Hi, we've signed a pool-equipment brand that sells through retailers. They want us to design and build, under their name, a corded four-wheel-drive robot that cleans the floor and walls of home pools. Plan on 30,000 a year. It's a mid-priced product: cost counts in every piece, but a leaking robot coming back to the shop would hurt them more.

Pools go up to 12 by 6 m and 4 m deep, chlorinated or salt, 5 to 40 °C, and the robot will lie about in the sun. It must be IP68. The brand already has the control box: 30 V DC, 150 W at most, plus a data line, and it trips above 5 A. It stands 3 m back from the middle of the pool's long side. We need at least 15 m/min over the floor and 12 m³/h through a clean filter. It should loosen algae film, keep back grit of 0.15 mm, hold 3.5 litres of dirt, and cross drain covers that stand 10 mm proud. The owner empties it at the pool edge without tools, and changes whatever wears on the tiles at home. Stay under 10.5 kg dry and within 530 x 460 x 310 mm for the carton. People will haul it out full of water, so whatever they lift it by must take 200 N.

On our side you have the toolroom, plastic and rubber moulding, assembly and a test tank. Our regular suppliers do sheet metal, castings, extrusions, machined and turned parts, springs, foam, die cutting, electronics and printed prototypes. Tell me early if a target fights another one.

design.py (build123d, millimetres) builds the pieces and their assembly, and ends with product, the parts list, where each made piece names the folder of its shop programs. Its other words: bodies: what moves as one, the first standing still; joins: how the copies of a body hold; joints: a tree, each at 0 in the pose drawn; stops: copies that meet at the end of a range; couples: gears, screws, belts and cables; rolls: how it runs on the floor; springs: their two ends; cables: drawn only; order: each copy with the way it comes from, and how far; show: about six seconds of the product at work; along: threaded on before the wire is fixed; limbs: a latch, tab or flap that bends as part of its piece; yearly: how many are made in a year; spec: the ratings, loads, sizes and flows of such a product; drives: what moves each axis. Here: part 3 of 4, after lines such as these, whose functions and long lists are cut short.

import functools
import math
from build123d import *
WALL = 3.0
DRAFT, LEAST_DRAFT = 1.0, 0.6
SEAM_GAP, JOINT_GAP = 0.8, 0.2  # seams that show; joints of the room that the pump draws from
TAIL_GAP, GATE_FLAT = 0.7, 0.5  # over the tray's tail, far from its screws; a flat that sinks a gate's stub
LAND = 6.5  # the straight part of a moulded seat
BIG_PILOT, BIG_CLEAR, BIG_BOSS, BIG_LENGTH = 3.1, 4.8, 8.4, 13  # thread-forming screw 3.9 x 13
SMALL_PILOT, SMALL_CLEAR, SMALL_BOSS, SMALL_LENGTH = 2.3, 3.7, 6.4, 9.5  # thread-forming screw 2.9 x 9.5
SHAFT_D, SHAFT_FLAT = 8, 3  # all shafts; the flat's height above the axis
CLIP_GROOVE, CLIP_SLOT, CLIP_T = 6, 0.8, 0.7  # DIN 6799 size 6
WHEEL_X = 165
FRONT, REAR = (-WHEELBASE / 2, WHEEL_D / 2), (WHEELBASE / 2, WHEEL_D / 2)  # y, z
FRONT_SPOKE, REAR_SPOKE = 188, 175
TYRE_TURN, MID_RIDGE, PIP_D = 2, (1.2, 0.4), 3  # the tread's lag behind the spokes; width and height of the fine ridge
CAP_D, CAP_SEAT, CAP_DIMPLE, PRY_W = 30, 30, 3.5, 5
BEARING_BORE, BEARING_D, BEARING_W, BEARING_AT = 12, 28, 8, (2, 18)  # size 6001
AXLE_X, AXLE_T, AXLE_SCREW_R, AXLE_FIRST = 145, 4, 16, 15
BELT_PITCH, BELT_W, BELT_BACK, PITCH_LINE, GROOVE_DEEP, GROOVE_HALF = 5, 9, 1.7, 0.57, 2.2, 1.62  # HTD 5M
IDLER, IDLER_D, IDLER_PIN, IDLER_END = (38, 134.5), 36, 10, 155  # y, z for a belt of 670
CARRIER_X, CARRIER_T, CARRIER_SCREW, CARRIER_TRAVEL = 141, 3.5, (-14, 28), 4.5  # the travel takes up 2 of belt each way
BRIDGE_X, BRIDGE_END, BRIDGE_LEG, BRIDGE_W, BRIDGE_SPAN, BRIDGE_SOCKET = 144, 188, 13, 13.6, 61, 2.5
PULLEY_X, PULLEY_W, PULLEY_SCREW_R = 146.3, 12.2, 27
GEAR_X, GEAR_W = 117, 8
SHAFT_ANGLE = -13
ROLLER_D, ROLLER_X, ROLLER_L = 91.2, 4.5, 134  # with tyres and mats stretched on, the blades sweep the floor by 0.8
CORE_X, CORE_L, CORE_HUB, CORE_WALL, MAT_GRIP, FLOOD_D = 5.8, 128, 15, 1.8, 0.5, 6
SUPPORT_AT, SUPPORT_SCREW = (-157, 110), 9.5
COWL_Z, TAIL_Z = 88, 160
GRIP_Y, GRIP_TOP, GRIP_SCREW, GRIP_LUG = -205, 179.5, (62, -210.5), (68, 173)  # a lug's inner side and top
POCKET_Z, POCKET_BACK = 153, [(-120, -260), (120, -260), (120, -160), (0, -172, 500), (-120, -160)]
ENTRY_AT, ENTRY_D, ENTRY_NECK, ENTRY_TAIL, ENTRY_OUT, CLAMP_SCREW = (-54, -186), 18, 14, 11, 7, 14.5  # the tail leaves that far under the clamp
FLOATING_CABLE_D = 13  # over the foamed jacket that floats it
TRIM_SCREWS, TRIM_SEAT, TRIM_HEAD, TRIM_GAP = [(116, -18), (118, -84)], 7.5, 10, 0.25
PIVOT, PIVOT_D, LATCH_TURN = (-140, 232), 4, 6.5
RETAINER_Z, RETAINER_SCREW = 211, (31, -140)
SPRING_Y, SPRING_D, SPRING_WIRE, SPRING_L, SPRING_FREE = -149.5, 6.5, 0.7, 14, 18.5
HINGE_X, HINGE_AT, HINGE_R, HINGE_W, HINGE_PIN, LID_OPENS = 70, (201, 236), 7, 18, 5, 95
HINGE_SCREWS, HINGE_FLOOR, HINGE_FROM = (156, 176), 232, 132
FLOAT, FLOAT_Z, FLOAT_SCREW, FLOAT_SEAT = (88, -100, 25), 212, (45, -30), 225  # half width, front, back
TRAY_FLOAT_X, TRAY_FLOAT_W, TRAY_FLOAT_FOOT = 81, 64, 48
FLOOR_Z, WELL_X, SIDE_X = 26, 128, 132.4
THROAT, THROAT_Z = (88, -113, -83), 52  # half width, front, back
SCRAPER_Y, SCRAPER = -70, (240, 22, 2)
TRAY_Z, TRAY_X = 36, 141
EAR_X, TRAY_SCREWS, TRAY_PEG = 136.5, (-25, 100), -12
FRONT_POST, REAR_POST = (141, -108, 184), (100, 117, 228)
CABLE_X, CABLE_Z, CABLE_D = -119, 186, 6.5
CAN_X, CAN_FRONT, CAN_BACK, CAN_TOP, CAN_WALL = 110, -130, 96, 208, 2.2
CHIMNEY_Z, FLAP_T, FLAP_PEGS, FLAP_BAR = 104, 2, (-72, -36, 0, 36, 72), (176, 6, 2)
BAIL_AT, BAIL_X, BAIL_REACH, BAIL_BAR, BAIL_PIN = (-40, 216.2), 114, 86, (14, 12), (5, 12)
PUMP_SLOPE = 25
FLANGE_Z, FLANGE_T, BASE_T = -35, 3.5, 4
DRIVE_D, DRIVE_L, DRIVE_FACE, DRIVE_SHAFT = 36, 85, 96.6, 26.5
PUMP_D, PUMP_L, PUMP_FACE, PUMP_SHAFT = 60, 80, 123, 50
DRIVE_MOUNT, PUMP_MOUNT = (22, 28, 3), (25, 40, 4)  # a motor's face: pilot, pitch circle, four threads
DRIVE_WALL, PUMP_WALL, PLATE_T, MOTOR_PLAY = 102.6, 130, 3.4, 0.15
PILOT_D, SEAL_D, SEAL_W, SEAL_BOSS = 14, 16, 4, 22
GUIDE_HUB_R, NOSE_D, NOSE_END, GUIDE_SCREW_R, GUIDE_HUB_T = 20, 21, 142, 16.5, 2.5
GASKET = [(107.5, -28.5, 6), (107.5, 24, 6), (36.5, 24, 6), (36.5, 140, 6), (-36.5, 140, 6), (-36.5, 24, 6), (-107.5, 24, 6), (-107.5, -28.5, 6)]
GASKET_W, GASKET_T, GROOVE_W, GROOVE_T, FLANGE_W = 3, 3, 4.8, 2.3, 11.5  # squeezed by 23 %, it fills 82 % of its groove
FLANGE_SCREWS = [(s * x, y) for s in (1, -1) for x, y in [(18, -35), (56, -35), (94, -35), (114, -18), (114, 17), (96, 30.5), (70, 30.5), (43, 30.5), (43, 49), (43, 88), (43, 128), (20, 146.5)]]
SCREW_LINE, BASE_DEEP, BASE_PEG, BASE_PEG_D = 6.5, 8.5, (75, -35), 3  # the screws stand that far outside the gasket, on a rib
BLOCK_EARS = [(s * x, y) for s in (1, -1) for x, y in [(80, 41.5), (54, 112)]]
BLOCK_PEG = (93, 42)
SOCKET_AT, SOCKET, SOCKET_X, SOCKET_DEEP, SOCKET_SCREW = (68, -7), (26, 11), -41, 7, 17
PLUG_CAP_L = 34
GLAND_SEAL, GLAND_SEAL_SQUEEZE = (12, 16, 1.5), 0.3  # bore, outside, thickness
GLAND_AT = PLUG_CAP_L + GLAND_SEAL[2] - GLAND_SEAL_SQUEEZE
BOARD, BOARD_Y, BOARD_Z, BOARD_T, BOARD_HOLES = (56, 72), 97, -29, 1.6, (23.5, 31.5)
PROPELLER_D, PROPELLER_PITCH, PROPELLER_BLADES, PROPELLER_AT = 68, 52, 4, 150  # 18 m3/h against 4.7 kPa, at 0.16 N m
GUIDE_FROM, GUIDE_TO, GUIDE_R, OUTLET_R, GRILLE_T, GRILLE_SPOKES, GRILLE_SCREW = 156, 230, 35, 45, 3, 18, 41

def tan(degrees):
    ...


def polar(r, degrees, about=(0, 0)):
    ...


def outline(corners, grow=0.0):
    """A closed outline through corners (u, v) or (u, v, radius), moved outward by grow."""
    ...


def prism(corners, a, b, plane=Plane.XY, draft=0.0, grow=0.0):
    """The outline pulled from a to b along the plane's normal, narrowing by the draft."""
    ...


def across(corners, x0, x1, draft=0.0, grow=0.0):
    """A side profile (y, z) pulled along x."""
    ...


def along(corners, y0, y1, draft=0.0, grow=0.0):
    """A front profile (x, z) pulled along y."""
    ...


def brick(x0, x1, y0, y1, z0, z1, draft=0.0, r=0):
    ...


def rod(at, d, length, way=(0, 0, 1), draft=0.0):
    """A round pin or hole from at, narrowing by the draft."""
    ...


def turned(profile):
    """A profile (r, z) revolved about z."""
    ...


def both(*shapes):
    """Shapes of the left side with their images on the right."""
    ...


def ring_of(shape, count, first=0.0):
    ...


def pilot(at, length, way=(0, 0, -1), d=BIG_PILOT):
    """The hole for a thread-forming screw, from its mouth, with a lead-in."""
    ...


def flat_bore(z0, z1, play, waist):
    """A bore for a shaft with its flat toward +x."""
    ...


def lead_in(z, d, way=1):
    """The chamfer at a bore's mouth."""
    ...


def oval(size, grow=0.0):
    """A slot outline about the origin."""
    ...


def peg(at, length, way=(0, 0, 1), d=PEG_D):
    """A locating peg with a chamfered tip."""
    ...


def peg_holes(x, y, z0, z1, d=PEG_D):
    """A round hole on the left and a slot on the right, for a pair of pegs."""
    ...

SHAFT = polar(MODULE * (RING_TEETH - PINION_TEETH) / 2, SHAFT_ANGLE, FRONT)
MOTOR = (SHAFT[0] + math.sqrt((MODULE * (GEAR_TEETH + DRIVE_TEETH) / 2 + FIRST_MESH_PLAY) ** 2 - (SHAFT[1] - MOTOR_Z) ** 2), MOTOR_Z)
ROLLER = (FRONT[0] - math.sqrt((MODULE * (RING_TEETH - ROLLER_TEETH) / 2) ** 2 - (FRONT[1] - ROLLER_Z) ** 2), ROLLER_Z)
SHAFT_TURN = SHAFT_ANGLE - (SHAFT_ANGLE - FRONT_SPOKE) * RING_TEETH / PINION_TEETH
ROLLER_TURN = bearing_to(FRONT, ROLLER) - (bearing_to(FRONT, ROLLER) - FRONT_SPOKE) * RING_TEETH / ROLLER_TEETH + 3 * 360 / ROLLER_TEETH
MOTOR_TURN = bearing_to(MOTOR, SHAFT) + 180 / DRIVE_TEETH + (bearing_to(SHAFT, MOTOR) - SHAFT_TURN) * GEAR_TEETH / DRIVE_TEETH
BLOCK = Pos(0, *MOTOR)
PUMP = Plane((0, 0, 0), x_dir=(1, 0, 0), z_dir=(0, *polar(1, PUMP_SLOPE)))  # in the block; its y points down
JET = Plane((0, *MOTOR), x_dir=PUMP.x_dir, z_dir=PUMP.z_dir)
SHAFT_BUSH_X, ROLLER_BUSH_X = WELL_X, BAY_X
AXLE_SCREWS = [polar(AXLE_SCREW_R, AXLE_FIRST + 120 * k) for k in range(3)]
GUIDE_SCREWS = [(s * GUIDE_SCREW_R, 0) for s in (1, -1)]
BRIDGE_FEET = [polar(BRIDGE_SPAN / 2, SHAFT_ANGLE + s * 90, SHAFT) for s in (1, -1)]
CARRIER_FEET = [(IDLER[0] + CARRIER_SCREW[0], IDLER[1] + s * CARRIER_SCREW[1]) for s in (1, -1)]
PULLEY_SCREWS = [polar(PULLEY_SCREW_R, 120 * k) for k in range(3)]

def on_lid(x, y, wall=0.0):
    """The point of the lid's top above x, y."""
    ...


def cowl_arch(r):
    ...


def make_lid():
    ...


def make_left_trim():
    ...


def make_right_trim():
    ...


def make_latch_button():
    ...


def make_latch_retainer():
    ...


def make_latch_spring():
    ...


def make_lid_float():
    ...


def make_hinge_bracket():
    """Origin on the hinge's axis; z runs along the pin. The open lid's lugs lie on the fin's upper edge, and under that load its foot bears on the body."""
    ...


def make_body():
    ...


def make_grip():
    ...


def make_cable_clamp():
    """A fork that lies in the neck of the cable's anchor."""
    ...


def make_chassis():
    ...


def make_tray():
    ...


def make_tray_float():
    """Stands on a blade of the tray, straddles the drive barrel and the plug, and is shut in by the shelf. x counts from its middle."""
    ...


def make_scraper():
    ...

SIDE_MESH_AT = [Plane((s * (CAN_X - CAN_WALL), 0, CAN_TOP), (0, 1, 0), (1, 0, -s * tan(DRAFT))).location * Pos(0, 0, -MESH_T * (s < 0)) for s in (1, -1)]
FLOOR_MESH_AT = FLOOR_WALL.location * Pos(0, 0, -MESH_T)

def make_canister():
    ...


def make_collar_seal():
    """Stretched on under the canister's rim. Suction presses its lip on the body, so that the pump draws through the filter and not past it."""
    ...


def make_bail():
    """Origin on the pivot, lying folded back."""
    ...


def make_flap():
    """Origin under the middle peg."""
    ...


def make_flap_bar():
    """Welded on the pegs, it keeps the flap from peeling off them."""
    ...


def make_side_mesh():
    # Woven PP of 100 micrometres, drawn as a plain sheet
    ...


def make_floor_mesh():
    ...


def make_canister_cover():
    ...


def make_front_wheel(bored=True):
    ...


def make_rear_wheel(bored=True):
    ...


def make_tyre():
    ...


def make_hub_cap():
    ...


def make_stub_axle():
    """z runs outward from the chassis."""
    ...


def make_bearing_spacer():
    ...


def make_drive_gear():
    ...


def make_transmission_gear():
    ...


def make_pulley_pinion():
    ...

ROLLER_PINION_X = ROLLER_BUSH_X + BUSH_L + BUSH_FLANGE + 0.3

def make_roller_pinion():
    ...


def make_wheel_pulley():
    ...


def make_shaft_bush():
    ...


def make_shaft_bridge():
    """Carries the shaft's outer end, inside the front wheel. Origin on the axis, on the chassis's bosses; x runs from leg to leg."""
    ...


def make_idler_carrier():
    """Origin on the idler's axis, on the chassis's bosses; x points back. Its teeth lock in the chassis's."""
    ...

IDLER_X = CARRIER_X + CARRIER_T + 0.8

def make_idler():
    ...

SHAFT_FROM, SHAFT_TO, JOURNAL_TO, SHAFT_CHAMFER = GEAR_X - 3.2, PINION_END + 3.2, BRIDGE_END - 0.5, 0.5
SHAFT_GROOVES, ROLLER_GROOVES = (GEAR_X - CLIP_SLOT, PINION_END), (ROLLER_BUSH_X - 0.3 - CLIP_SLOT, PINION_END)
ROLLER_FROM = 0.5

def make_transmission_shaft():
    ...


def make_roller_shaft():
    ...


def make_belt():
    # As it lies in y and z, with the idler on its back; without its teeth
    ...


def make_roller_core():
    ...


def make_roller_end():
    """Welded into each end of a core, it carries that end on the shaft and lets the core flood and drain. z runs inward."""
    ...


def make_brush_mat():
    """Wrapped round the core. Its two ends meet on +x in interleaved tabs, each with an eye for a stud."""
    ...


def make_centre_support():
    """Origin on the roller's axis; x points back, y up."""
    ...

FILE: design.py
# ================================================================ motor block
SEAL_X, SEAL_T, GUIDE_PILOT = DRIVE_WALL + 3.4, PUMP_WALL + 3.4, 7.8
SOCKET_FACE = Plane((SOCKET_X, *SOCKET_AT), (0, 1, 0), (-1, 0, 0))
SOCKET_SCREWS = [(0, s * SOCKET_SCREW) for s in (1, -1)]


def saddle_shape(r, deep):
    """A barrel's section: round over the motor at -v, with drafted sides."""
    a = 0.8
    low = r / math.cos(math.radians(a)) + deep * tan(a)
    high = r / math.cos(math.radians(a)) - r * tan(a)
    return [(-low, deep), (-high, -r, r - 0.3), (high, -r, r - 0.3), (low, deep)]


def block_room(wall=0.0):
    """The dry room of the block, grown by wall."""
    foot = FLANGE_Z - (wall < WALL)
    cross = prism(saddle_shape(DRIVE_D / 2 + MOTOR_PLAY, 60), -120, 120, Plane((0, 0, 0), (0, 1, 0), (-1, 0, 0)), grow=wall)
    cross &= along([(-DRIVE_WALL - 0.75, -50), (DRIVE_WALL + 0.75, -50), (DRIVE_WALL - 0.15, 30), (0.15 - DRIVE_WALL, 30)], -40, 40, grow=wall)
    nose = [polar(s, PUMP_SLOPE + 90, polar(PUMP_WALL, PUMP_SLOPE)) for s in (-PUMP_D / 2 - 5, 60)]
    pump = prism(saddle_shape(PUMP_D / 2 + MOTOR_PLAY, 130), -60, 170, PUMP, grow=wall) & across([(-23.5, -50), (nose[0][0] + 1.6, -50), (*nose[0], 8), nose[1], (-17, 110)], -50, 50, grow=wall)
    edges = [e for e in pump.edges() if e.center().Y < -15 and e.center().Z > -38]
    return (cross + pump.fillet(5 + wall, edges)) & brick(-130, 130, -60, 180, foot, 130)


def socket_bore():
    return prism(oval(SOCKET), 6, -SOCKET_DEEP, SOCKET_FACE, LEAST_DRAFT) + prism(oval(SOCKET, -1.6), -SOCKET_DEEP, -14, SOCKET_FACE, LEAST_DRAFT)


def nose_boss():
    """The pump's seal boss, with two screw bosses for the flow guide; z runs along the jet."""
    root = PUMP_WALL + WALL / 2
    bosses = [rod((u, v, NOSE_END), SMALL_BOSS, NOSE_END - root, (0, 0, -1), -DRAFT) for u, v in GUIDE_SCREWS]
    web = brick(-GUIDE_SCREW_R, GUIDE_SCREW_R, -1.2, 1.2, NOSE_END - 3.3, root, -DRAFT)
    return turned([(0, root), (NOSE_D / 2 - 0.05, root), (NOSE_D / 2 - 0.05, NOSE_END - 0.5), (NOSE_D / 2 - 0.55, NOSE_END), (0, NOSE_END)]) + bosses + web


def nose_core():
    """What a level core reaches of the pump's seal seat, which is then drilled and reamed."""
    r = SEAL_D / 2 - 0.3
    reach = Solid.make_loft([Pos(0, y) * Wire.make_circle(r - 0.1 + y * tan(LEAST_DRAFT), PUMP.offset(NOSE_END)) for y in (0, -20)])
    return reach & PUMP * turned([(0, PUMP_WALL), (PILOT_D / 2 - 0.5, PUMP_WALL), (PILOT_D / 2 - 0.5, SEAL_T + 0.4), (r, SEAL_T + 0.4), (r, NOSE_END + 1), (0, NOSE_END + 1)])


def make_motor_housing(drilled=True):
    (x, y), ear_x = BLOCK_PEG, BLOCK_EARS[0][0]
    with BuildPart() as housing:
        add(block_room(WALL))
        add(prism(GASKET, FLANGE_Z, FLANGE_Z + FLANGE_T, draft=DRAFT, grow=FLANGE_W))
        add([rod((u, v, FLANGE_Z), 14, FLANGE_T, draft=DRAFT) for u, v in BLOCK_EARS] + both(brick(ear_x, x + 7, y - 14, y + 6, FLANGE_Z, FLANGE_Z + FLANGE_T, DRAFT, 5)))
        add([*both(rod((DRIVE_WALL + 2, 0, 0), SEAL_BOSS + 0.3, SEAL_X + 2 * SEAL_W - DRIVE_WALL - 1.5, (1, 0, 0), DRAFT)), PUMP * nose_boss()])
        add([prism(oval(SOCKET, 3.9), -10, 0, SOCKET_FACE, DRAFT), prism(oval(SOCKET, 2.2), 0, 5, SOCKET_FACE, LEAST_DRAFT)] + [SOCKET_FACE * rod((u, v, -10), SMALL_BOSS + 0.4, 10, draft=DRAFT) for u, v in SOCKET_SCREWS])
        add(block_room(), mode=Mode.SUBTRACT)
        add([*both(Plane.YZ * seal_seat(SEAL_X)), socket_bore()], mode=Mode.SUBTRACT)
        add([PUMP * seal_seat(SEAL_T), *(PUMP * rod((u, v, NOSE_END), SMALL_PILOT, GUIDE_PILOT, (0, 0, -1)) for u, v in GUIDE_SCREWS)] if drilled else nose_core(), mode=Mode.SUBTRACT)
        add([SOCKET_FACE * pilot((u, v, 0), 7.8, d=SMALL_PILOT) for u, v in SOCKET_SCREWS], mode=Mode.SUBTRACT)
        add([rod((u, v, FLANGE_Z - 1), SMALL_CLEAR, 6) for u, v in FLANGE_SCREWS] + [rod((u, v, FLANGE_Z - 1), BIG_CLEAR, 6) for u, v in BLOCK_EARS], mode=Mode.SUBTRACT)
        add(peg_holes(x, y, FLANGE_Z - 1, FLANGE_Z + FLANGE_T) + peg_holes(*BASE_PEG, FLANGE_Z - 1, FLANGE_Z + FLANGE_T, BASE_PEG_D), mode=Mode.SUBTRACT)
    return housing.part


def seal_seat(z):
    """The bore for a motor plate's spigot, then a seat for two lip seals 8 x 16 x 4."""
    r, end = SEAL_D / 2 - 0.04, z + 2 * SEAL_W
    return turned([(0, z - 5), (PILOT_D / 2 + 0.05, z - 5), (PILOT_D / 2 + 0.05, z), (r, z), (r, z + LAND), (r + 0.05, end), (r + 0.7, end + 1), (0, end + 1)])


BOARD_SCREWS = [(s * BOARD_HOLES[0], BOARD_Y + t * BOARD_HOLES[1]) for s in (1, -1) for t in (1, -1)]


def band(inner, outer, z0, z1, draft=0.0):
    """A closed strip along the gasket's line."""
    return prism(GASKET, z0, z1, draft=draft, grow=outer) - prism(GASKET, z0, z1, draft=-draft, grow=inner)


def make_motor_base():
    top = FLANGE_Z
    with BuildPart() as base:
        add(prism(GASKET, top, top - BASE_T, draft=DRAFT, grow=FLANGE_W))
        # the wall keeps its thickness under the groove, and a rib, notched to let the air out, joins the screws
        add([band(-GROOVE_W / 2 - 1.5, SCREW_LINE, top - 1, top - GROOVE_T - 2.6, DRAFT), band(SCREW_LINE - 1.2, SCREW_LINE + 1.2, top - 1, top - BASE_DEEP + 0.4, DRAFT)])
        add([band(-GROOVE_W / 2, GROOVE_W / 2, top, top - GROOVE_T), *both(brick(8, 11, -60, 170, top - GROOVE_T - 2.6, top - BASE_DEEP, -DRAFT))], mode=Mode.SUBTRACT)
        add([rod((x, y, top - 1), SMALL_BOSS + 0.4, BASE_DEEP - 1, (0, 0, -1), DRAFT) for x, y in FLANGE_SCREWS] + both(peg((*BASE_PEG, top), FLANGE_T, d=BASE_PEG_D)))
        add([rod((x, y, top - 1), SMALL_BOSS + 0.4, BOARD_Z - top + 1, draft=DRAFT) for x, y in BOARD_SCREWS])
        # saddles and end stops for the three motors
        add(both(*(brick(x - 1.5, x + 1.5, -16.5, 16.5, top - 1, -9, LEAST_DRAFT) for x in (26, 84)), brick(5, 26, -1.5, 1.5, top - 1, -8, LEAST_DRAFT)))
        add([brick(-26, 26, 56, 59, top - 1, 8, LEAST_DRAFT), brick(-1.5, 1.5, 36, 57, top - 1, 6, LEAST_DRAFT)])
        add([*both(rod((DRIVE_FACE - DRIVE_L - MOTOR_PLAY, 0, 0), DRIVE_D + 2 * MOTOR_PLAY, DRIVE_L, (1, 0, 0))),
             PUMP * rod((0, 0, PUMP_FACE - PUMP_L - MOTOR_PLAY), PUMP_D + 2 * MOTOR_PLAY, PUMP_L)], mode=Mode.SUBTRACT)
        add([pilot((x, y, top), 7.3, d=SMALL_PILOT) for x, y in FLANGE_SCREWS] + [pilot((x, y, BOARD_Z), 8.5, d=SMALL_PILOT) for x, y in BOARD_SCREWS], mode=Mode.SUBTRACT)
    return base.part


def face_holes(mount):
    return [polar(mount[1] / 2, 45 + 90 * k) for k in range(4)]

def motor_plate(d, mount, reach):
    """Screwed to a motor's face, where its origin lies. The spigot centres the shaft in its seals; the square foot, toward +y, takes the torque."""
    r, spigot = d / 2, PILOT_D / 2 - 0.03
    with BuildPart() as plate:
        add(prism([(-r, r, 3), (-r, -r, r - 0.2), (r, -r, r - 0.2), (r, r, 3)], 0, PLATE_T, draft=DRAFT))
        add(turned([(0, 1), (9.1, 1), (9, reach), (spigot, reach), (spigot, reach + 2.5), (spigot - 0.5, reach + 3), (0, reach + 3)]))
        add([rod((0, 0, 0), mount[0] + 0.25, 2.1), rod((0, 0, 0), SHAFT_D + 1.6, reach + 3, draft=DRAFT)] + [rod((u, v, 0), mount[2] + 0.4, PLATE_T) for u, v in face_holes(mount)], mode=Mode.SUBTRACT)
    return plate.part


def make_drive_plate():
    return motor_plate(DRIVE_D, DRIVE_MOUNT, DRIVE_WALL - DRIVE_FACE)


def make_pump_plate():
    return motor_plate(PUMP_D, PUMP_MOUNT, PUMP_WALL - PUMP_FACE)


def make_gasket():
    with BuildPart() as gasket:
        extrude(Face(outline(GASKET, GASKET_W / 2), [outline(GASKET, -GASKET_W / 2)]), GASKET_T, dir=(0, 0, 1))
    return gasket.part


def make_plug_cap():
    """z runs outward from the socket's face."""
    with BuildPart() as cap:
        add(prism(oval(SOCKET, 6.4), 0, PLUG_CAP_L - 6, draft=DRAFT))
        add(prism([(-5, -SOCKET_SCREW - 4.5, 4), (5, -SOCKET_SCREW - 4.5, 4), (12, 0), (5, SOCKET_SCREW + 4.5, 4), (-5, SOCKET_SCREW + 4.5, 4), (-12, 0)], 0, 2.5, draft=DRAFT))
        add(rod((0, 0, PLUG_CAP_L - 7), 18.6, 7, draft=DRAFT))
        add([prism(oval(SOCKET, 4.2), 0, 0.4, draft=45), prism(oval(SOCKET, 3.8), 0, 2.9), prism(oval(SOCKET, 2.5), 0, PLUG_CAP_L - 8.6, draft=LEAST_DRAFT), rod((0, 0, 20), 12, 20)] + [rod((u, v, -1), SMALL_CLEAR, 5) for u, v in SOCKET_SCREWS], mode=Mode.SUBTRACT)
    return cap.part


def make_control_board():
    with BuildPart() as board:
        with BuildSketch():
            RectangleRounded(*BOARD, 2)
            with GridLocations(2 * BOARD_HOLES[0], 2 * BOARD_HOLES[1], 2, 2):
                Circle(1.6, mode=Mode.SUBTRACT)
        extrude(amount=BOARD_T)
    return board.part


# ================================================================ pump; z runs along the jet
PROPELLER_HUB, BLADE_Z = PUMP_FACE + PUMP_SHAFT + 2.5 - PROPELLER_AT, 15.5


def blade(below=0.0):
    """One twisted blade on +x; with below, the steel under its middle."""
    wires = []
    for r, half in ((5, 3.2), (14, 8), (25, 13), (36, 16)):
        rise, thick = -half * PROPELLER_PITCH / (2 * math.pi * max(r, 7)), 1.1 * math.hypot(1, PROPELLER_PITCH / (2 * math.pi * max(r, 7)))
        if below:
            points = [(-half - below * tan(4), -below), (half + below * tan(4), -below), (half, rise), (-half, -rise)]
        else:
            points = [(-half, -rise - 0.45), (0, -thick), (half, rise - 0.45), (half, rise + 0.45), (0, thick), (-half, -rise + 0.45)]
        wires.append(Wire.make_polygon([(r, u, BLADE_Z + v) for u, v in points]))
    return Solid.make_loft(wires)


def make_propeller():
    with BuildPart() as propeller:
        add(ring_of(blade() & rod((0, 0, 0), PROPELLER_D, 30), PROPELLER_BLADES))
        add(turned([(0, 0), (7.6, 0), (7.9, BLADE_Z), (7.7, PROPELLER_HUB, 1.5), (0, PROPELLER_HUB)]))
        add([flat_bore(0, PROPELLER_HUB - 2.5, 0.06, PROPELLER_HUB - 2.5), lead_in(0, SHAFT_D), rod((0, 0, 0), 4.4, 30)], mode=Mode.SUBTRACT)
    return propeller.part


GUIDE_LEAN = (GUIDE_TO - GUIDE_FROM) * tan(LEAST_DRAFT)
HUB_TOP = NOSE_END + GUIDE_HUB_T
STRUT = [(14, NOSE_END), (GUIDE_HUB_R + 2, NOSE_END), (GUIDE_R + 1.8, GUIDE_FROM - 6), (GUIDE_R + 2, GUIDE_FROM + 2), (GUIDE_R, GUIDE_FROM + 2), (GUIDE_R - 1, GUIDE_FROM - 1),
         (GUIDE_HUB_R, HUB_TOP + 3.5), (14, HUB_TOP)]


def make_flow_guide():
    """Origin on the drive axis, like the block's. Its flange fills the outlet between cowl and tray."""
    r, end = GUIDE_R, GUIDE_TO
    tray_rim = (JET.offset(end - WALL).origin.Z - TAIL_Z - JOINT_GAP) / math.cos(math.radians(PUMP_SLOPE))
    with BuildPart() as guide:
        add(turned([(r, GUIDE_FROM + 2), (r + 1.2, GUIDE_FROM), (r + 2.5, GUIDE_FROM), (r + 2.5 + GUIDE_LEAN, end - WALL), (OUTLET_R - 0.15, end - WALL), (OUTLET_R - 0.1, end), (r + GUIDE_LEAN, end)]))
        add((prism(cowl_arch(OUTLET_R + 0.3), end, end - WALL, draft=DRAFT, grow=-JOINT_GAP) & brick(-60, 60, -60, tray_rim, end - WALL, end)) - rod((0, 0, end - WALL), 2 * r + 4, WALL))
        add(turned([(6.5, NOSE_END), (NOSE_D / 2, NOSE_END), (NOSE_D / 2 + 0.05, NOSE_END - 3), (12.4, NOSE_END - 3), (12.5, NOSE_END), (GUIDE_HUB_R, NOSE_END), (GUIDE_HUB_R, HUB_TOP), (6.5, HUB_TOP)]))
        add(ring_of(along(STRUT, -3, 3) & across([(-1.3, NOSE_END - 1), (1.3, NOSE_END - 1), (1.5, GUIDE_FROM + 3), (-1.5, GUIDE_FROM + 3)], 0, 50), 3, 90))
        add(both(rod((GRILLE_SCREW, 0, end - 1), SMALL_BOSS + 0.6, 9, (0, 0, -1), DRAFT)))
        add(brick(-12, 12, -OUTLET_R - 2, GATE_FLAT - OUTLET_R, end, end - WALL - 1, -DRAFT), mode=Mode.SUBTRACT)
        add(both(pilot((GRILLE_SCREW, 0, end), 8, d=SMALL_PILOT)) + [rod((u, v, NOSE_END), SMALL_CLEAR, GUIDE_HUB_T) for u, v in GUIDE_SCREWS], mode=Mode.SUBTRACT)
    return guide.part


def make_outlet_grille():
    r = GUIDE_R + GUIDE_LEAN
    vane = along([(6, GRILLE_T), (r - 0.4, GRILLE_T), (r - 0.6, -9), (6, -9)], -3, 3) & across([(-0.9, GRILLE_T), (0.9, GRILLE_T), (0.7, -9), (-0.7, -9)], 0, 50)
    with BuildPart() as grille:
        add(turned([(r - 1.5, 0), (OUTLET_R - 0.4, 0), (OUTLET_R - 0.5, GRILLE_T, 1), (r - 1.4, GRILLE_T)]))
        add(turned([(0, GRILLE_T + 1.5), (8, GRILLE_T + 1.5, 1.4), (8.1, GRILLE_T), (7.9, -9), (5.9, -9), (5.7, 2, 1), (0, 2)]))
        add(ring_of(vane, GRILLE_SPOKES))
        add(both(rod((GRILLE_SCREW, 0, -1), SMALL_CLEAR, 6)), mode=Mode.SUBTRACT)
    return grille.part


# ================================================================ bought parts
def tapping_screw(d, length):
    head, high = 1.9 * d, 0.83 * d
    with BuildPart() as screw:
        add(turned([(0, -length), (0.1 * d, -length), (d / 2, 0.8 * d - length), (d / 2, 0), (head / 2, 0), (head / 2, 0.57 * high), (0.33 * head, high), (0, high)]))
        add(ring_of(brick(0, 0.27 * head, -0.1 * d, 0.1 * d, high, 0.45 * high), 4), mode=Mode.SUBTRACT)
    return screw.part


def make_big_screw():
    return tapping_screw(3.9, BIG_LENGTH)


def make_small_screw():
    return tapping_screw(2.9, SMALL_LENGTH)


def pan_screw(d, length):
    """ISO 7045."""
    head, high = {3: (5.6, 2.4), 4: (8, 3.1)}[d]
    with BuildPart() as screw:
        add(turned([(0, -length), (0.38 * d, -length), (d / 2, 0.12 * d - length), (d / 2, 0), (head / 2, 0), (head / 2, 0.45 * high), (0.3 * head, high), (0, high)]))
    return screw.part


def make_propeller_screw():
    return pan_screw(4, 10)


def make_drive_screw():
    return pan_screw(DRIVE_MOUNT[2], 8)


def make_pump_screw():
    return pan_screw(PUMP_MOUNT[2], 8)


def sleeve(bore, d, length):
    with BuildPart() as part:
        with BuildSketch():
            Circle(d / 2)
            Circle(bore / 2, mode=Mode.SUBTRACT)
        extrude(amount=length)
    return part.part


def make_washer():
    return sleeve(4.3, 16, 1)


def make_idler_washer():
    return sleeve(3.2, 12, 1)


def make_inner_race():
    # The balls are drawn as a rib on this ring
    with BuildPart() as ring:
        add([sleeve(BEARING_BORE, 17, BEARING_W), Pos(0, 0, 2.1) * sleeve(16, 23.8, BEARING_W - 4.2)])
    return ring.part


def make_outer_race():
    with BuildPart() as ring:
        add(sleeve(17.2, BEARING_D, BEARING_W))
        add(rod((0, 0, 2), 24, BEARING_W - 4), mode=Mode.SUBTRACT)
    return ring.part


def make_lip_seal():
    with BuildPart() as seal:
        add(turned([(4, 0), (SEAL_D / 2, 0), (SEAL_D / 2, SEAL_W), (6.6, SEAL_W), (6.6, 1.2), (5.2, 1.2), (5.2, 3.6), (4, 3.6)]))
    return seal.part


def make_clip():
    with BuildPart() as clip:
        with BuildSketch():
            Circle(6)
            Circle(CLIP_GROOVE / 2, mode=Mode.SUBTRACT)
            Polygon((0, -2.63), (2, -2.63), (7, -3.6), (7, 3.6), (2, 2.63), (0, 2.63), align=None, mode=Mode.SUBTRACT)
        extrude(amount=CLIP_T)
    return clip.part


HINGE_PIN_L = 28


def grooved_pin(d, length):
    # Its three grooves are not drawn
    with BuildPart() as pin:
        add(turned([(0, 0), (d / 2 - 0.4, 0), (d / 2, 0.4), (d / 2, length - 0.4), (d / 2 - 0.4, length), (0, length)]))
    return pin.part


def make_hinge_pin():
    return grooved_pin(HINGE_PIN, HINGE_PIN_L)


def make_bail_pin():
    return grooved_pin(*BAIL_PIN)


def motor_case(d, length, mount, gearbox=0):
    """Origin on the front face."""
    r = d / 2
    with BuildPart() as case:
        add(turned([(0, -length), (r - 1.5, -length), (r, 1.5 - length), (r, -gearbox - 8), (r - 0.6, -gearbox - 8), (r - 0.6, -gearbox - 7), (r, -gearbox - 7), (r, 0), (mount[0] / 2, 0), (mount[0] / 2, 2), (0, 2)]))
        add([rod((0, 0, -20), SHAFT_D + 0.1, 25)] + [rod((u, v, -6), mount[2], 6) for u, v in face_holes(mount)], mode=Mode.SUBTRACT)
    return case.part


def motor_shaft(length, flat):
    with BuildPart() as part:
        add(turned([(0, -19.9), (SHAFT_D / 2, -19.9), (SHAFT_D / 2, length - 0.5), (SHAFT_D / 2 - 0.5, length), (0, length)]))
        add(brick(SHAFT_FLAT, 9, -9, 9, length - flat, length), mode=Mode.SUBTRACT)
    return part.part


def make_gearmotor():
    return motor_case(DRIVE_D, DRIVE_L, DRIVE_MOUNT, 24)


def make_gearmotor_shaft():
    return motor_shaft(DRIVE_SHAFT, DRIVE_FACE + DRIVE_SHAFT - GEAR_X + 2)


def make_pump_motor():
    return motor_case(PUMP_D, PUMP_L, PUMP_MOUNT)


def make_pump_rotor():
    with BuildPart() as rotor:
        add(motor_shaft(PUMP_SHAFT, PUMP_FACE + PUMP_SHAFT - PROPELLER_AT))
        add(rod((0, 0, PUMP_SHAFT - 11), 4, 11), mode=Mode.SUBTRACT)
    return rotor.part


SOCKET_PINS = (-7.5, 0, 7.5)


def make_socket():
    with BuildPart() as socket:
        add(prism(oval(SOCKET), 3, -SOCKET_DEEP, draft=LEAST_DRAFT))
        add([rod((u, 0, -13), 2, 24) for u in SOCKET_PINS])
    return socket.part


def make_plug():
    with BuildPart() as plug:
        add(prism(oval(SOCKET, -0.3), 3, 18))
        add([rod((u, 0, 3), 1.98, 8.5) for u in SOCKET_PINS], mode=Mode.SUBTRACT)
    return plug.part


def make_cap_seal():
    """An O-ring 24 x 2, stretched round the oval collar."""
    with BuildPart() as seal:
        path = Pos(0, 0, 1.6) * outline(oval(SOCKET, 3))
        add(Solid.sweep(Face(Wire.make_circle(1, Plane(path @ 0, z_dir=path % 0))), path))
    return seal.part


def make_gland_seal():
    """Under the gland's hexagon, it keeps the water out of the thread."""
    return sleeve(*GLAND_SEAL)


def make_gland():
    with BuildPart() as gland:
        add(turned([(0, -8), (6, -8), (6, 5.5), (8.4, 5.5), (8.4, 16), (6, 22), (0, 22)]))
        with BuildSketch():
            RegularPolygon(7.5, 6, major_radius=False)
        extrude(amount=3.5)
        add(rod((0, 0, -8), CABLE_D, 30), mode=Mode.SUBTRACT)
    return gland.part


def make_cable_anchor():
    """The elbow that is moulded on the floating cable. The foamed jacket ends in it, and the sheath runs through unbroken. Origin under the clamp."""
    r, neck = ENTRY_D / 2, ENTRY_NECK / 2
    with BuildPart() as anchor:
        add(turned([(0, -13), (r, -13, 2), (r, 0), (neck, 0), (neck, WALL), (r, WALL), (r, WALL + 2), (FLOATING_CABLE_D / 2 + 1.2, 18), (0, 18)]))
        add(rod((0, 0, -ENTRY_OUT), ENTRY_TAIL, r + 3, (0, 1, 0)))
    return anchor.part


# ================================================================ places
SIDES = (1, -1)
SIDE_NAMES = {1: "left", -1: "right"}
WHEELS = [(s, at, turn) for at, turn in ((FRONT, FRONT_SPOKE), (REAR, REAR_SPOKE)) for s in SIDES]
UP, DOWN, JET_WAY = (0, 0, 1), (0, 0, -1), tuple(JET.z_dir)


def on_axis(side, x, at, turn=0.0):
    """A place on an axis across the robot, with z outward."""
    return Plane((side * x, *at), (0, *polar(1, turn)), (side, 0, 0)).location


def facing(at, way=UP):
    return Plane(at, z_dir=way).location


def copies(piece, count, first=1):
    return [f"{piece}-{k}" for k in range(first, first + count)]


if __name__ == "__main__":
    big, small, washer, clip, seal = make_big_screw(), make_small_screw(), make_washer(), make_clip(), make_lip_seal()
    front_wheel, rear_wheel, tyre, cap, axle = make_front_wheel(), make_rear_wheel(), make_tyre(), make_hub_cap(), make_stub_axle()
    inner_race, outer_race, bush, belt, bracket, pin = make_inner_race(), make_outer_race(), make_shaft_bush(), make_belt(), make_hinge_bracket(), make_hinge_pin()
    pulley, pinion, gear, drive_gear, gear_shaft = make_wheel_pulley(), make_pulley_pinion(), make_transmission_gear(), make_drive_gear(), make_transmission_shaft()
    core, mat, roller_shaft, roller_pinion = make_roller_core(), make_brush_mat(), make_roller_shaft(), make_roller_pinion()
    gearmotor, gearmotor_shaft, side_mesh = make_gearmotor(), make_gearmotor_shaft(), make_side_mesh()
    spacer, roller_end, tray_float = make_bearing_spacer(), make_roller_end(), make_tray_float()
    drive_plate, drive_screw, pump_screw = make_drive_plate(), make_drive_screw(), make_pump_screw()
    bridge, carrier, idler, idler_washer, bail_pin = make_shaft_bridge(), make_idler_carrier(), make_idler(), make_idler_washer(), make_bail_pin()
    axle_end = WHEEL_X + BEARING_AT[1] + BEARING_W
    socket_face = BLOCK * SOCKET_FACE.location
    assembly = Compound(children=[
        Location() * make_chassis(),  # Chassis-1
        Location() * make_body(),  # Body-1
        *[Pos(s * x, y, z + WALL) * big for s in SIDES for x, y, z in (FRONT_POST, REAR_POST)],  # Body screw
        Location() * make_grip(),  # Grip-1
        *[facing((s * GRIP_SCREW[0], GRIP_SCREW[1], POCKET_Z - WALL), DOWN) * big for s in SIDES],  # Grip screw
        Pos(*ENTRY_AT, POCKET_Z) * make_cable_anchor(),  # Cable anchor-1
        Pos(*ENTRY_AT, POCKET_Z) * make_cable_clamp(),  # Cable clamp-1
        *[Pos(ENTRY_AT[0] + s * CLAMP_SCREW, ENTRY_AT[1], POCKET_Z + WALL) * big for s in SIDES],  # Clamp screw
        Location() * make_tray(),  # Tray-1
        *[facing((s * EAR_X, y, TRAY_Z - WALL), DOWN) * big for s in SIDES for y in TRAY_SCREWS],  # Tray screw
        *[Pos(s * TRAY_FLOAT_X, 0, 0) * tray_float for s in SIDES],  # Tray float
        Pos(0, SCRAPER_Y + SCRAPER[2] / 2, FLOOR_Z - SCRAPER[1] / 2) * Rot(90, 0, 0) * make_scraper(),  # Scraper-1
        Location() * make_lid(),  # Lid-1
        Location() * make_left_trim(),  # Left trim-1
        Location() * make_right_trim(),  # Right trim-1
        *[facing((s * x, y, on_lid(x, y).Z - TRIM_HEAD), DOWN) * small for s in SIDES for x, y in TRIM_SCREWS],  # Trim screw
        Location() * make_latch_button(),  # Latch button-1
        Location() * make_latch_retainer(),  # Latch retainer-1
        Pos(0, SPRING_Y, RETAINER_Z) * make_latch_spring(),  # Latch spring-1
        *[facing((s * RETAINER_SCREW[0], RETAINER_SCREW[1], RETAINER_Z - 2.5), DOWN) * small for s in SIDES],  # Retainer screw
        Location() * make_lid_float(),  # Lid float-1
        *[Pos(s * FLOAT_SCREW[0], FLOAT_SCREW[1], FLOAT_SEAT - 1) * washer for s in SIDES],  # Float washer
        *[facing((s * FLOAT_SCREW[0], FLOAT_SCREW[1], FLOAT_SEAT - 1), DOWN) * big for s in SIDES],  # Float screw
        *[on_axis(1, s * HINGE_X, HINGE_AT) * bracket for s in SIDES],  # Hinge bracket
        *[Pos(s * HINGE_X, y, HINGE_FLOOR + WALL) * small for s in SIDES for y in HINGE_SCREWS],  # Hinge screw
        *[on_axis(s, HINGE_X - HINGE_PIN_L / 2, HINGE_AT) * pin for s in SIDES],  # Hinge pin
        Location() * make_canister(),  # Canister-1
        Location() * make_canister_cover(),  # Canister cover-1
        Location() * make_collar_seal(),  # Collar seal-1
        Pos(0, *BAIL_AT) * make_bail(),  # Bail-1
        *[on_axis(s, BAIL_X - BAIL_PIN[1] / 2, BAIL_AT) * bail_pin for s in SIDES],  # Bail pin
        *[place * side_mesh for place in SIDE_MESH_AT],  # Side filter mesh
        FLOOR_MESH_AT * make_floor_mesh(),  # Floor filter mesh-1
        Pos(0, THROAT[2] - 0.2, CHIMNEY_Z) * make_flap(),  # Flap-1
        Pos(0, THROAT[2] - 0.2, CHIMNEY_Z + FLAP_T) * make_flap_bar(),  # Flap bar-1
        *[on_axis(s, WHEEL_X, at, turn) * front_wheel for s, at, turn in WHEELS[:2]],  # Front wheel
        *[on_axis(s, WHEEL_X, at, turn) * rear_wheel for s, at, turn in WHEELS[2:]],  # Rear wheel
        *[on_axis(s, WHEEL_X, at, turn) * Rot(0, 0, -TYRE_TURN) * tyre for s, at, turn in WHEELS],  # Tyre
        *[on_axis(s, WHEEL_X + CAP_SEAT, at) * cap for s, at, _ in WHEELS],  # Hub cap
        *[on_axis(s, AXLE_X, at, (s < 0) * 2 * AXLE_FIRST) * axle for s, at, _ in WHEELS],  # Stub axle
        *[on_axis(s, AXLE_X + AXLE_T, (at[0] + u, at[1] + v)) * big for s, at, _ in WHEELS for u, v in AXLE_SCREWS],  # Axle screw
        *[on_axis(s, WHEEL_X + z, at) * inner_race for s, at, _ in WHEELS for z in BEARING_AT],  # Bearing inner ring
        *[on_axis(s, WHEEL_X + z, at) * outer_race for s, at, _ in WHEELS for z in BEARING_AT],  # Bearing outer ring
        *[on_axis(s, WHEEL_X + BEARING_AT[0] + BEARING_W, at) * spacer for s, at, _ in WHEELS],  # Bearing spacer
        *[on_axis(s, axle_end, at) * washer for s, at, _ in WHEELS],  # Wheel washer
        *[on_axis(s, axle_end + 1, at) * big for s, at, _ in WHEELS],  # Wheel screw
        *[on_axis(s, PULLEY_X, REAR, REAR_SPOKE) * pulley for s in SIDES],  # Wheel pulley
        *[on_axis(s, WHEEL_X, REAR, REAR_SPOKE) * Pos(u, v) * Rot(180, 0, 0) * big for s in SIDES for u, v in PULLEY_SCREWS],  # Pulley screw
        *[on_axis(1, s * (PULLEY_X + 2) - (s < 0) * BELT_W, SHAFT) * belt for s in SIDES],  # Belt
        *[on_axis(s, CARRIER_X, IDLER) * carrier for s in SIDES],  # Idler carrier
        *[on_axis(s, CARRIER_X + CARRIER_T, at) * big for s in SIDES for at in CARRIER_FEET],  # Carrier screw
        *[on_axis(s, IDLER_X, IDLER) * idler for s in SIDES],  # Idler
        *[on_axis(s, IDLER_END, IDLER) * idler_washer for s in SIDES],  # Idler washer
        *[on_axis(s, IDLER_END + 1, IDLER) * small for s in SIDES],  # Idler screw
        *[on_axis(s, BRIDGE_X, SHAFT, SHAFT_ANGLE + 90) * bridge for s in SIDES],  # Shaft bridge
        *[on_axis(s, BRIDGE_X + WALL, at) * big for s in SIDES for at in BRIDGE_FEET],  # Bridge screw
        *[on_axis(s, x, at) * bush for x, at in ((SHAFT_BUSH_X, SHAFT), (ROLLER_BUSH_X, ROLLER)) for s in SIDES],  # Shaft bush
        *[on_axis(s, SHAFT_FROM, SHAFT, SHAFT_TURN) * gear_shaft for s in SIDES],  # Transmission shaft
        *[on_axis(s, GEAR_X, SHAFT, SHAFT_TURN) * gear for s in SIDES],  # Transmission gear
        *[on_axis(s, PULLEY_X, SHAFT, SHAFT_TURN) * pinion for s in SIDES],  # Pulley pinion
        *[on_axis(s, x + 0.05, at, 90 if x == ROLLER_GROOVES[0] else -90) * clip for grooves, at in ((SHAFT_GROOVES, SHAFT), (ROLLER_GROOVES, ROLLER)) for x in grooves for s in SIDES],  # Clip
        *[on_axis(s, CORE_X, ROLLER, ROLLER_TURN) * core for s in SIDES],  # Roller core
        *[on_axis(s, CORE_X, ROLLER) * end * roller_end for s in SIDES for end in (Location(), facing((0, 0, CORE_L), DOWN))],  # Roller end
        *[Plane(((s > 0) * (ROLLER_L + ROLLER_X) - (s < 0) * ROLLER_X, *ROLLER), (0, *polar(1, ROLLER_TURN)), (-1, 0, 0)).location * mat for s in SIDES],  # Brush mat
        *[on_axis(s, ROLLER_FROM, ROLLER, ROLLER_TURN) * roller_shaft for s in SIDES],  # Roller shaft
        *[on_axis(s, ROLLER_PINION_X, ROLLER, ROLLER_TURN) * roller_pinion for s in SIDES],  # Roller pinion
        on_axis(1, 0, ROLLER) * make_centre_support(),  # Centre support-1
        *[facing((s * SUPPORT_SCREW, SUPPORT_AT[0], SUPPORT_AT[1] - WALL), DOWN) * small for s in SIDES],  # Support screw
        BLOCK * make_motor_housing(),  # Motor housing-1
        BLOCK * make_motor_base(),  # Motor base-1
        BLOCK * Pos(0, 0, FLANGE_Z - GROOVE_T) * make_gasket(),  # Gasket-1
        *[BLOCK * Pos(x, y, FLANGE_Z + FLANGE_T) * small for x, y in FLANGE_SCREWS],  # Flange screw
        *[BLOCK * Pos(x, y, FLANGE_Z + FLANGE_T) * big for x, y in BLOCK_EARS],  # Block screw
        *[on_axis(s, DRIVE_FACE, MOTOR, 90 + 90 * s) * gearmotor for s in SIDES],  # Gearmotor
        *[on_axis(s, DRIVE_FACE, MOTOR, 90 + 90 * s) * drive_plate for s in SIDES],  # Drive plate
        *[on_axis(s, DRIVE_FACE + PLATE_T, MOTOR) * Pos(u, v) * drive_screw for s in SIDES for u, v in face_holes(DRIVE_MOUNT)],  # Drive screw
        *[on_axis(s, DRIVE_FACE, MOTOR, MOTOR_TURN) * gearmotor_shaft for s in SIDES],  # Gearmotor shaft
        *[on_axis(s, GEAR_X, MOTOR, MOTOR_TURN) * drive_gear for s in SIDES],  # Drive gear
        *[place * Pos(0, 0, k * SEAL_W) * seal for place in (on_axis(1, SEAL_X, MOTOR), on_axis(-1, SEAL_X, MOTOR), JET.offset(SEAL_T).location) for k in (0, 1)],  # Lip seal
        JET.offset(PUMP_FACE).location * make_pump_motor(),  # Pump motor-1
        JET.offset(PUMP_FACE).location * make_pump_rotor(),  # Pump rotor-1
        JET.offset(PUMP_FACE).location * make_pump_plate(),  # Pump plate-1
        *[JET.location * Pos(u, v, PUMP_FACE + PLATE_T) * pump_screw for u, v in face_holes(PUMP_MOUNT)],  # Pump screw
        JET.offset(PROPELLER_AT).location * make_propeller(),  # Propeller-1
        JET.offset(PROPELLER_AT + PROPELLER_HUB).location * make_propeller_screw(),  # Propeller screw-1
        JET.location * make_flow_guide(),  # Flow guide-1
        *[JET.location * Pos(u, v, HUB_TOP) * small for u, v in GUIDE_SCREWS],  # Guide screw
        JET.offset(GUIDE_TO).location * make_outlet_grille(),  # Outlet grille-1
        *[JET.location * Pos(s * GRILLE_SCREW, 0, GUIDE_TO + GRILLE_T) * small for s in SIDES],  # Grille screw
        BLOCK * Pos(0, BOARD_Y, BOARD_Z) * make_control_board(),  # Control board-1
        *[BLOCK * Pos(x, y, BOARD_Z + BOARD_T) * small for x, y in BOARD_SCREWS],  # Board screw
        socket_face * make_socket(),  # Socket-1
        socket_face * make_plug(),  # Plug-1
        socket_face * make_cap_seal(),  # Cap seal-1
        socket_face * make_plug_cap(),  # Plug cap-1
        *[socket_face * Pos(u, v, 2.5) * small for u, v in SOCKET_SCREWS],  # Cap screw
        socket_face * Pos(0, 0, PLUG_CAP_L) * make_gland_seal(),  # Gland seal-1
        socket_face * Pos(0, 0, GLAND_AT) * make_gland(),  # Gland-1
    ])


# ================================================================ the product
BLUE, DARK_BLUE, GREY, BLACK, WHITE = "#1559a8 plastic", "#12458f plastic", "#cfd0cd plastic", "#17181b plastic", "#f1efe6 plastic"
MADE = {
    "Chassis": ("ASA", BLUE), "Body": ("ASA", BLUE), "Grip": ("ASA", DARK_BLUE), "Lid": ("ASA", BLUE), "Left trim": ("ASA", GREY), "Right trim": ("ASA", GREY),
    "Tray": ("PP-GF30", BLACK), "Scraper": ("rubber EPDM", "#1b2f80 rubber"), "Latch button": ("acetal (POM)", "#f6dc0c plastic"), "Latch retainer": ("PBT-GF30", BLACK),
    "Latch spring": ("stainless steel 304", "stainless steel"), "Lid float": ("foam", "#e4e4de plastic"), "Tray float": ("foam", "#e4e4de plastic"), "Hinge bracket": ("PBT-GF30", BLACK),
    "Flap bar": ("PP", "#8d9196 plastic"), "Bearing spacer": ("acetal (POM)", WHITE), "Roller end": ("PP", WHITE), "Drive plate": ("PBT-GF30", BLACK), "Pump plate": ("PBT-GF30", BLACK),
    "Canister": ("PP", "#8d9196 plastic"), "Canister cover": ("PP", "#8d9196 plastic"), "Side filter mesh": ("PP", WHITE), "Floor filter mesh": ("PP", WHITE), "Flap": ("silicone", "#1b2f80 rubber"),
    "Front wheel": ("ASA", BLACK), "Rear wheel": ("ASA", BLACK), "Tyre": ("TPE", "#c9c9c5 rubber"), "Hub cap": ("ASA", BLACK), "Stub axle": ("PBT-GF30", BLACK),
    "Wheel pulley": ("PBT-GF30", BLACK), "Shaft bush": ("acetal (POM)", WHITE), "Transmission shaft": ("stainless steel 316", "stainless steel"), "Transmission gear": ("PBT-GF30", WHITE),
    "Pulley pinion": ("acetal (POM)", WHITE), "Drive gear": ("acetal (POM)", WHITE), "Roller core": ("PP", WHITE), "Brush mat": ("silicone", "#1b2f80 rubber"),
    "Roller shaft": ("stainless steel 316", "stainless steel"), "Roller pinion": ("acetal (POM)", WHITE), "Centre support": ("acetal (POM)", "#101a45 plastic"),
    "Motor housing": ("PBT-GF30", BLACK), "Motor base": ("PBT-GF30", BLACK), "Gasket": ("rubber EPDM", "black rubber"), "Plug cap": ("PBT-GF30", BLACK),
    "Shaft bridge": ("acetal (POM)", WHITE), "Idler carrier": ("PBT-GF30", BLACK), "Idler": ("acetal (POM)", WHITE), "Cable clamp": ("PBT-GF30", BLACK),
    "Bail": ("PP-GF30", BLACK), "Collar seal": ("rubber EPDM", "black rubber"),
    "Propeller": ("PA6-GF30", BLACK), "Flow guide": ("ABS", "#9a9ca0 plastic"), "Outlet grille": ("ASA", BLACK), "Control board": ("FR4", "green")}
STAINLESS = {"material": "stainless steel 316", "finish": "stainless steel"}
GEARMOTOR = "geared motor 36 mm, brushed DC 30 V 20 W with suppression capacitors, 19:1, 205 rpm, 0.55 N m"
PUMP_MOTOR = "pump motor 60 mm, brushed 30 V 90 W with suppression capacitors, 2800 rpm, 0.25 N m"
WHEEL_BEARING = "polymer ball bearing 6001, 12 x 28 x 8, glass balls"


def face_threads(mount):
    return [{"male": False, "d": mount[2], "pitch": {3: 0.5, 4: 0.7}[mount[2]], "from": [u, v, 0], "to": [u, v, -6]} for u, v in face_holes(mount)]


BOUGHT = {
    **{f"{use} screw": {"bought": "TAPPING 3.9x13", **STAINLESS} for use in ("Body", "Grip", "Tray", "Float", "Axle", "Wheel", "Pulley", "Block", "Clamp", "Carrier", "Bridge")},
    **{f"{use} screw": {"bought": "TAPPING 2.9x9.5", **STAINLESS} for use in ("Retainer", "Trim", "Hinge", "Support", "Flange", "Guide", "Grille", "Board", "Cap", "Idler")},
    **{f"{use} washer": {"bought": "penny washer 4.3 x 16 x 1, A4", "grams": 1.5, **STAINLESS} for use in ("Float", "Wheel")},
    "Idler washer": {"bought": "penny washer 3.2 x 12 x 1, A4", "grams": 0.8, **STAINLESS},
    # These three are bought with a patch of thread lock.
    "Propeller screw": {"bought": "ISO7045 M4x10", **STAINLESS}, "Drive screw": {"bought": "ISO7045 M3x8", **STAINLESS}, "Pump screw": {"bought": "ISO7045 M4x8", **STAINLESS},
    "Clip": {"bought": "DIN6799 6", "flexible": True, **STAINLESS},
    "Hinge pin": {"bought": f"grooved pin ISO 8742, {HINGE_PIN} x {HINGE_PIN_L}, A4", "grams": 4.3, **STAINLESS},
    "Bail pin": {"bought": f"grooved pin ISO 8741, {BAIL_PIN[0]} x {BAIL_PIN[1]}, A4", "grams": 1.8, **STAINLESS},
    "Bearing inner ring": {"bought": WHEEL_BEARING, "material": "acetal (POM)", "finish": WHITE, "grams": 1.5},
    "Bearing outer ring": {"bought": WHEEL_BEARING, "material": "acetal (POM)", "finish": WHITE, "grams": 5},
    "Belt": {"bought": "toothed belt HTD 670-5M, 9 wide, polyurethane with aramid cords", "material": "TPU", "finish": "black rubber", "grams": 22},
    "Lip seal": {"bought": "radial shaft seal 8 x 16 x 4, FKM, stainless spring", "material": "rubber FKM", "finish": "black rubber", "grams": 1},
    "Gearmotor": {"bought": GEARMOTOR, "finish": "zinc steel", "grams": 415, "threads": face_threads(DRIVE_MOUNT)},
    "Gearmotor shaft": {"bought": GEARMOTOR, "grams": 15, **STAINLESS},
    "Pump motor": {"bought": PUMP_MOTOR, "finish": "zinc steel", "grams": 1130, "threads": face_threads(PUMP_MOUNT)},
    "Pump rotor": {"bought": PUMP_MOTOR, "grams": 21, **STAINLESS, "threads": [{"male": False, "d": 4, "pitch": 0.7, "from": [0, 0, PUMP_SHAFT], "to": [0, 0, PUMP_SHAFT - 10]}]},
    "Socket": {"bought": "sealed socket insert, 3 pins, 60 V 10 A", "material": "PBT-GF30", "finish": BLACK, "grams": 7},
    "Plug": {"bought": "keyed plug, 3 ways, 60 V 10 A", "material": "PBT-GF30", "finish": BLACK, "grams": 6},
    "Cap seal": {"bought": "O-ring 24 x 2, EPDM", "material": "rubber EPDM", "finish": "black rubber", "grams": 0.3},
    "Gland seal": {"bought": "sealing washer for a gland M12, 12 x 16 x 1.5, EPDM", "material": "rubber EPDM", "finish": "black rubber", "grams": 0.2},
    "Gland": {"bought": "GLAND M12", "finish": BLACK},
    "Cable anchor": {"bought": f"floating cable 3 x 1 mm2, 18 m, sheath {CABLE_D}, foamed jacket {FLOATING_CABLE_D}, with moulded-on strain relief", "material": "TPU", "finish": BLACK, "grams": 9}}
pieces = {**{name: {"folder": name.lower().replace(" ", "_"), "material": material, "finish": finish} for name, (material, finish) in MADE.items()}, **BOUGHT}

pieces["Plug cap"]["threads"] = [{"male": False, "d": 12, "pitch": 1.5, "from": [0, 0, PLUG_CAP_L], "to": [0, 0, PLUG_CAP_L - 8.6]}]

bodies = {
    "frame": ["Chassis-1"],
    "lid": ["Lid-1", "Left trim-1", "Right trim-1", *copies("Trim screw", 4), "Latch retainer-1", "Latch spring-1", "Lid float-1", *copies("Retainer screw", 2), *copies("Float washer", 2), *copies("Float screw", 2)],
    "latch": ["Latch button-1"],
    "bail": ["Bail-1", *copies("Bail pin", 2)],
    "canister": ["Canister-1", "Canister cover-1", "Collar seal-1", *copies("Side filter mesh", 2), "Floor filter mesh-1", "Flap-1", "Flap bar-1"],
    "propeller": ["Pump rotor-1", "Propeller-1", "Propeller screw-1"]}
joints = [
    {"name": "lid", "type": "hinge", "on": "frame", "moves": "lid", "at": [0, *HINGE_AT], "axis": [-1, 0, 0], "range": [0, LID_OPENS], "after": {"latch": LATCH_TURN}, "holds_by": "hand"},
    {"name": "latch", "type": "hinge", "on": "lid", "moves": "latch", "at": [0, *PIVOT], "axis": [1, 0, 0], "range": [0, LATCH_TURN]},
    {"name": "canister", "type": "slide", "on": "frame", "moves": "canister", "at": [0, BAIL_AT[0], CAN_TOP], "axis": UP, "range": [0, 200], "comes_out": True, "holds_by": "hand", "after": {"latch": LATCH_TURN, "lid": LID_OPENS}},
    {"name": "bail", "type": "hinge", "on": "canister", "moves": "bail", "at": [0, *BAIL_AT], "axis": [1, 0, 0], "range": [0, 180], "holds_by": "hand", "after": {"latch": LATCH_TURN, "lid": LID_OPENS}},
    {"name": "propeller", "type": "hinge", "on": "frame", "moves": "propeller", "at": tuple(JET.offset(PROPELLER_AT).origin), "axis": JET_WAY}]
joins = [
    ["Scraper-1", "Chassis-1", "press"], ["Flap-1", "Canister-1", "press"], ["Canister cover-1", "Canister-1", "snap"], *[[piece, "Tray-1", "press"] for piece in copies("Tray float", 2)],
    *[[piece, "Canister-1", "overmould"] for piece in (*copies("Side filter mesh", 2), "Floor filter mesh-1")], ["Flap bar-1", "Canister-1", "weld"],
    ["Collar seal-1", "Canister-1", "press"], *[[piece, "Bail-1", "press"] for piece in copies("Bail pin", 2)],
    *[[piece, "Chassis-1", "press"] for piece in copies("Shaft bush", 4)],  # each is also shut in between its boss and a pinion
    *[[piece, "Motor housing-1", "press"] for piece in (*copies("Lip seal", 6), "Socket-1")],
    ["Plug-1", "Socket-1", "press"]]  # its contacts grip the pins, and it is pulled by hand
couples, drives = [], [{"joint": "propeller", "by": ["Pump motor-1", "Pump rotor-1"], "rated": 0.25, "peak": 0.5, "speed": 16800}]
wheel_steps, side_steps = [], []


def put(what, way, travel):
    return {"put": what if isinstance(what, list) else [what], "from": way, "travel": travel}


def group(name, first, *steps):
    return {"group": name, "steps": [{"put": first if isinstance(first, list) else [first]}, *steps]}
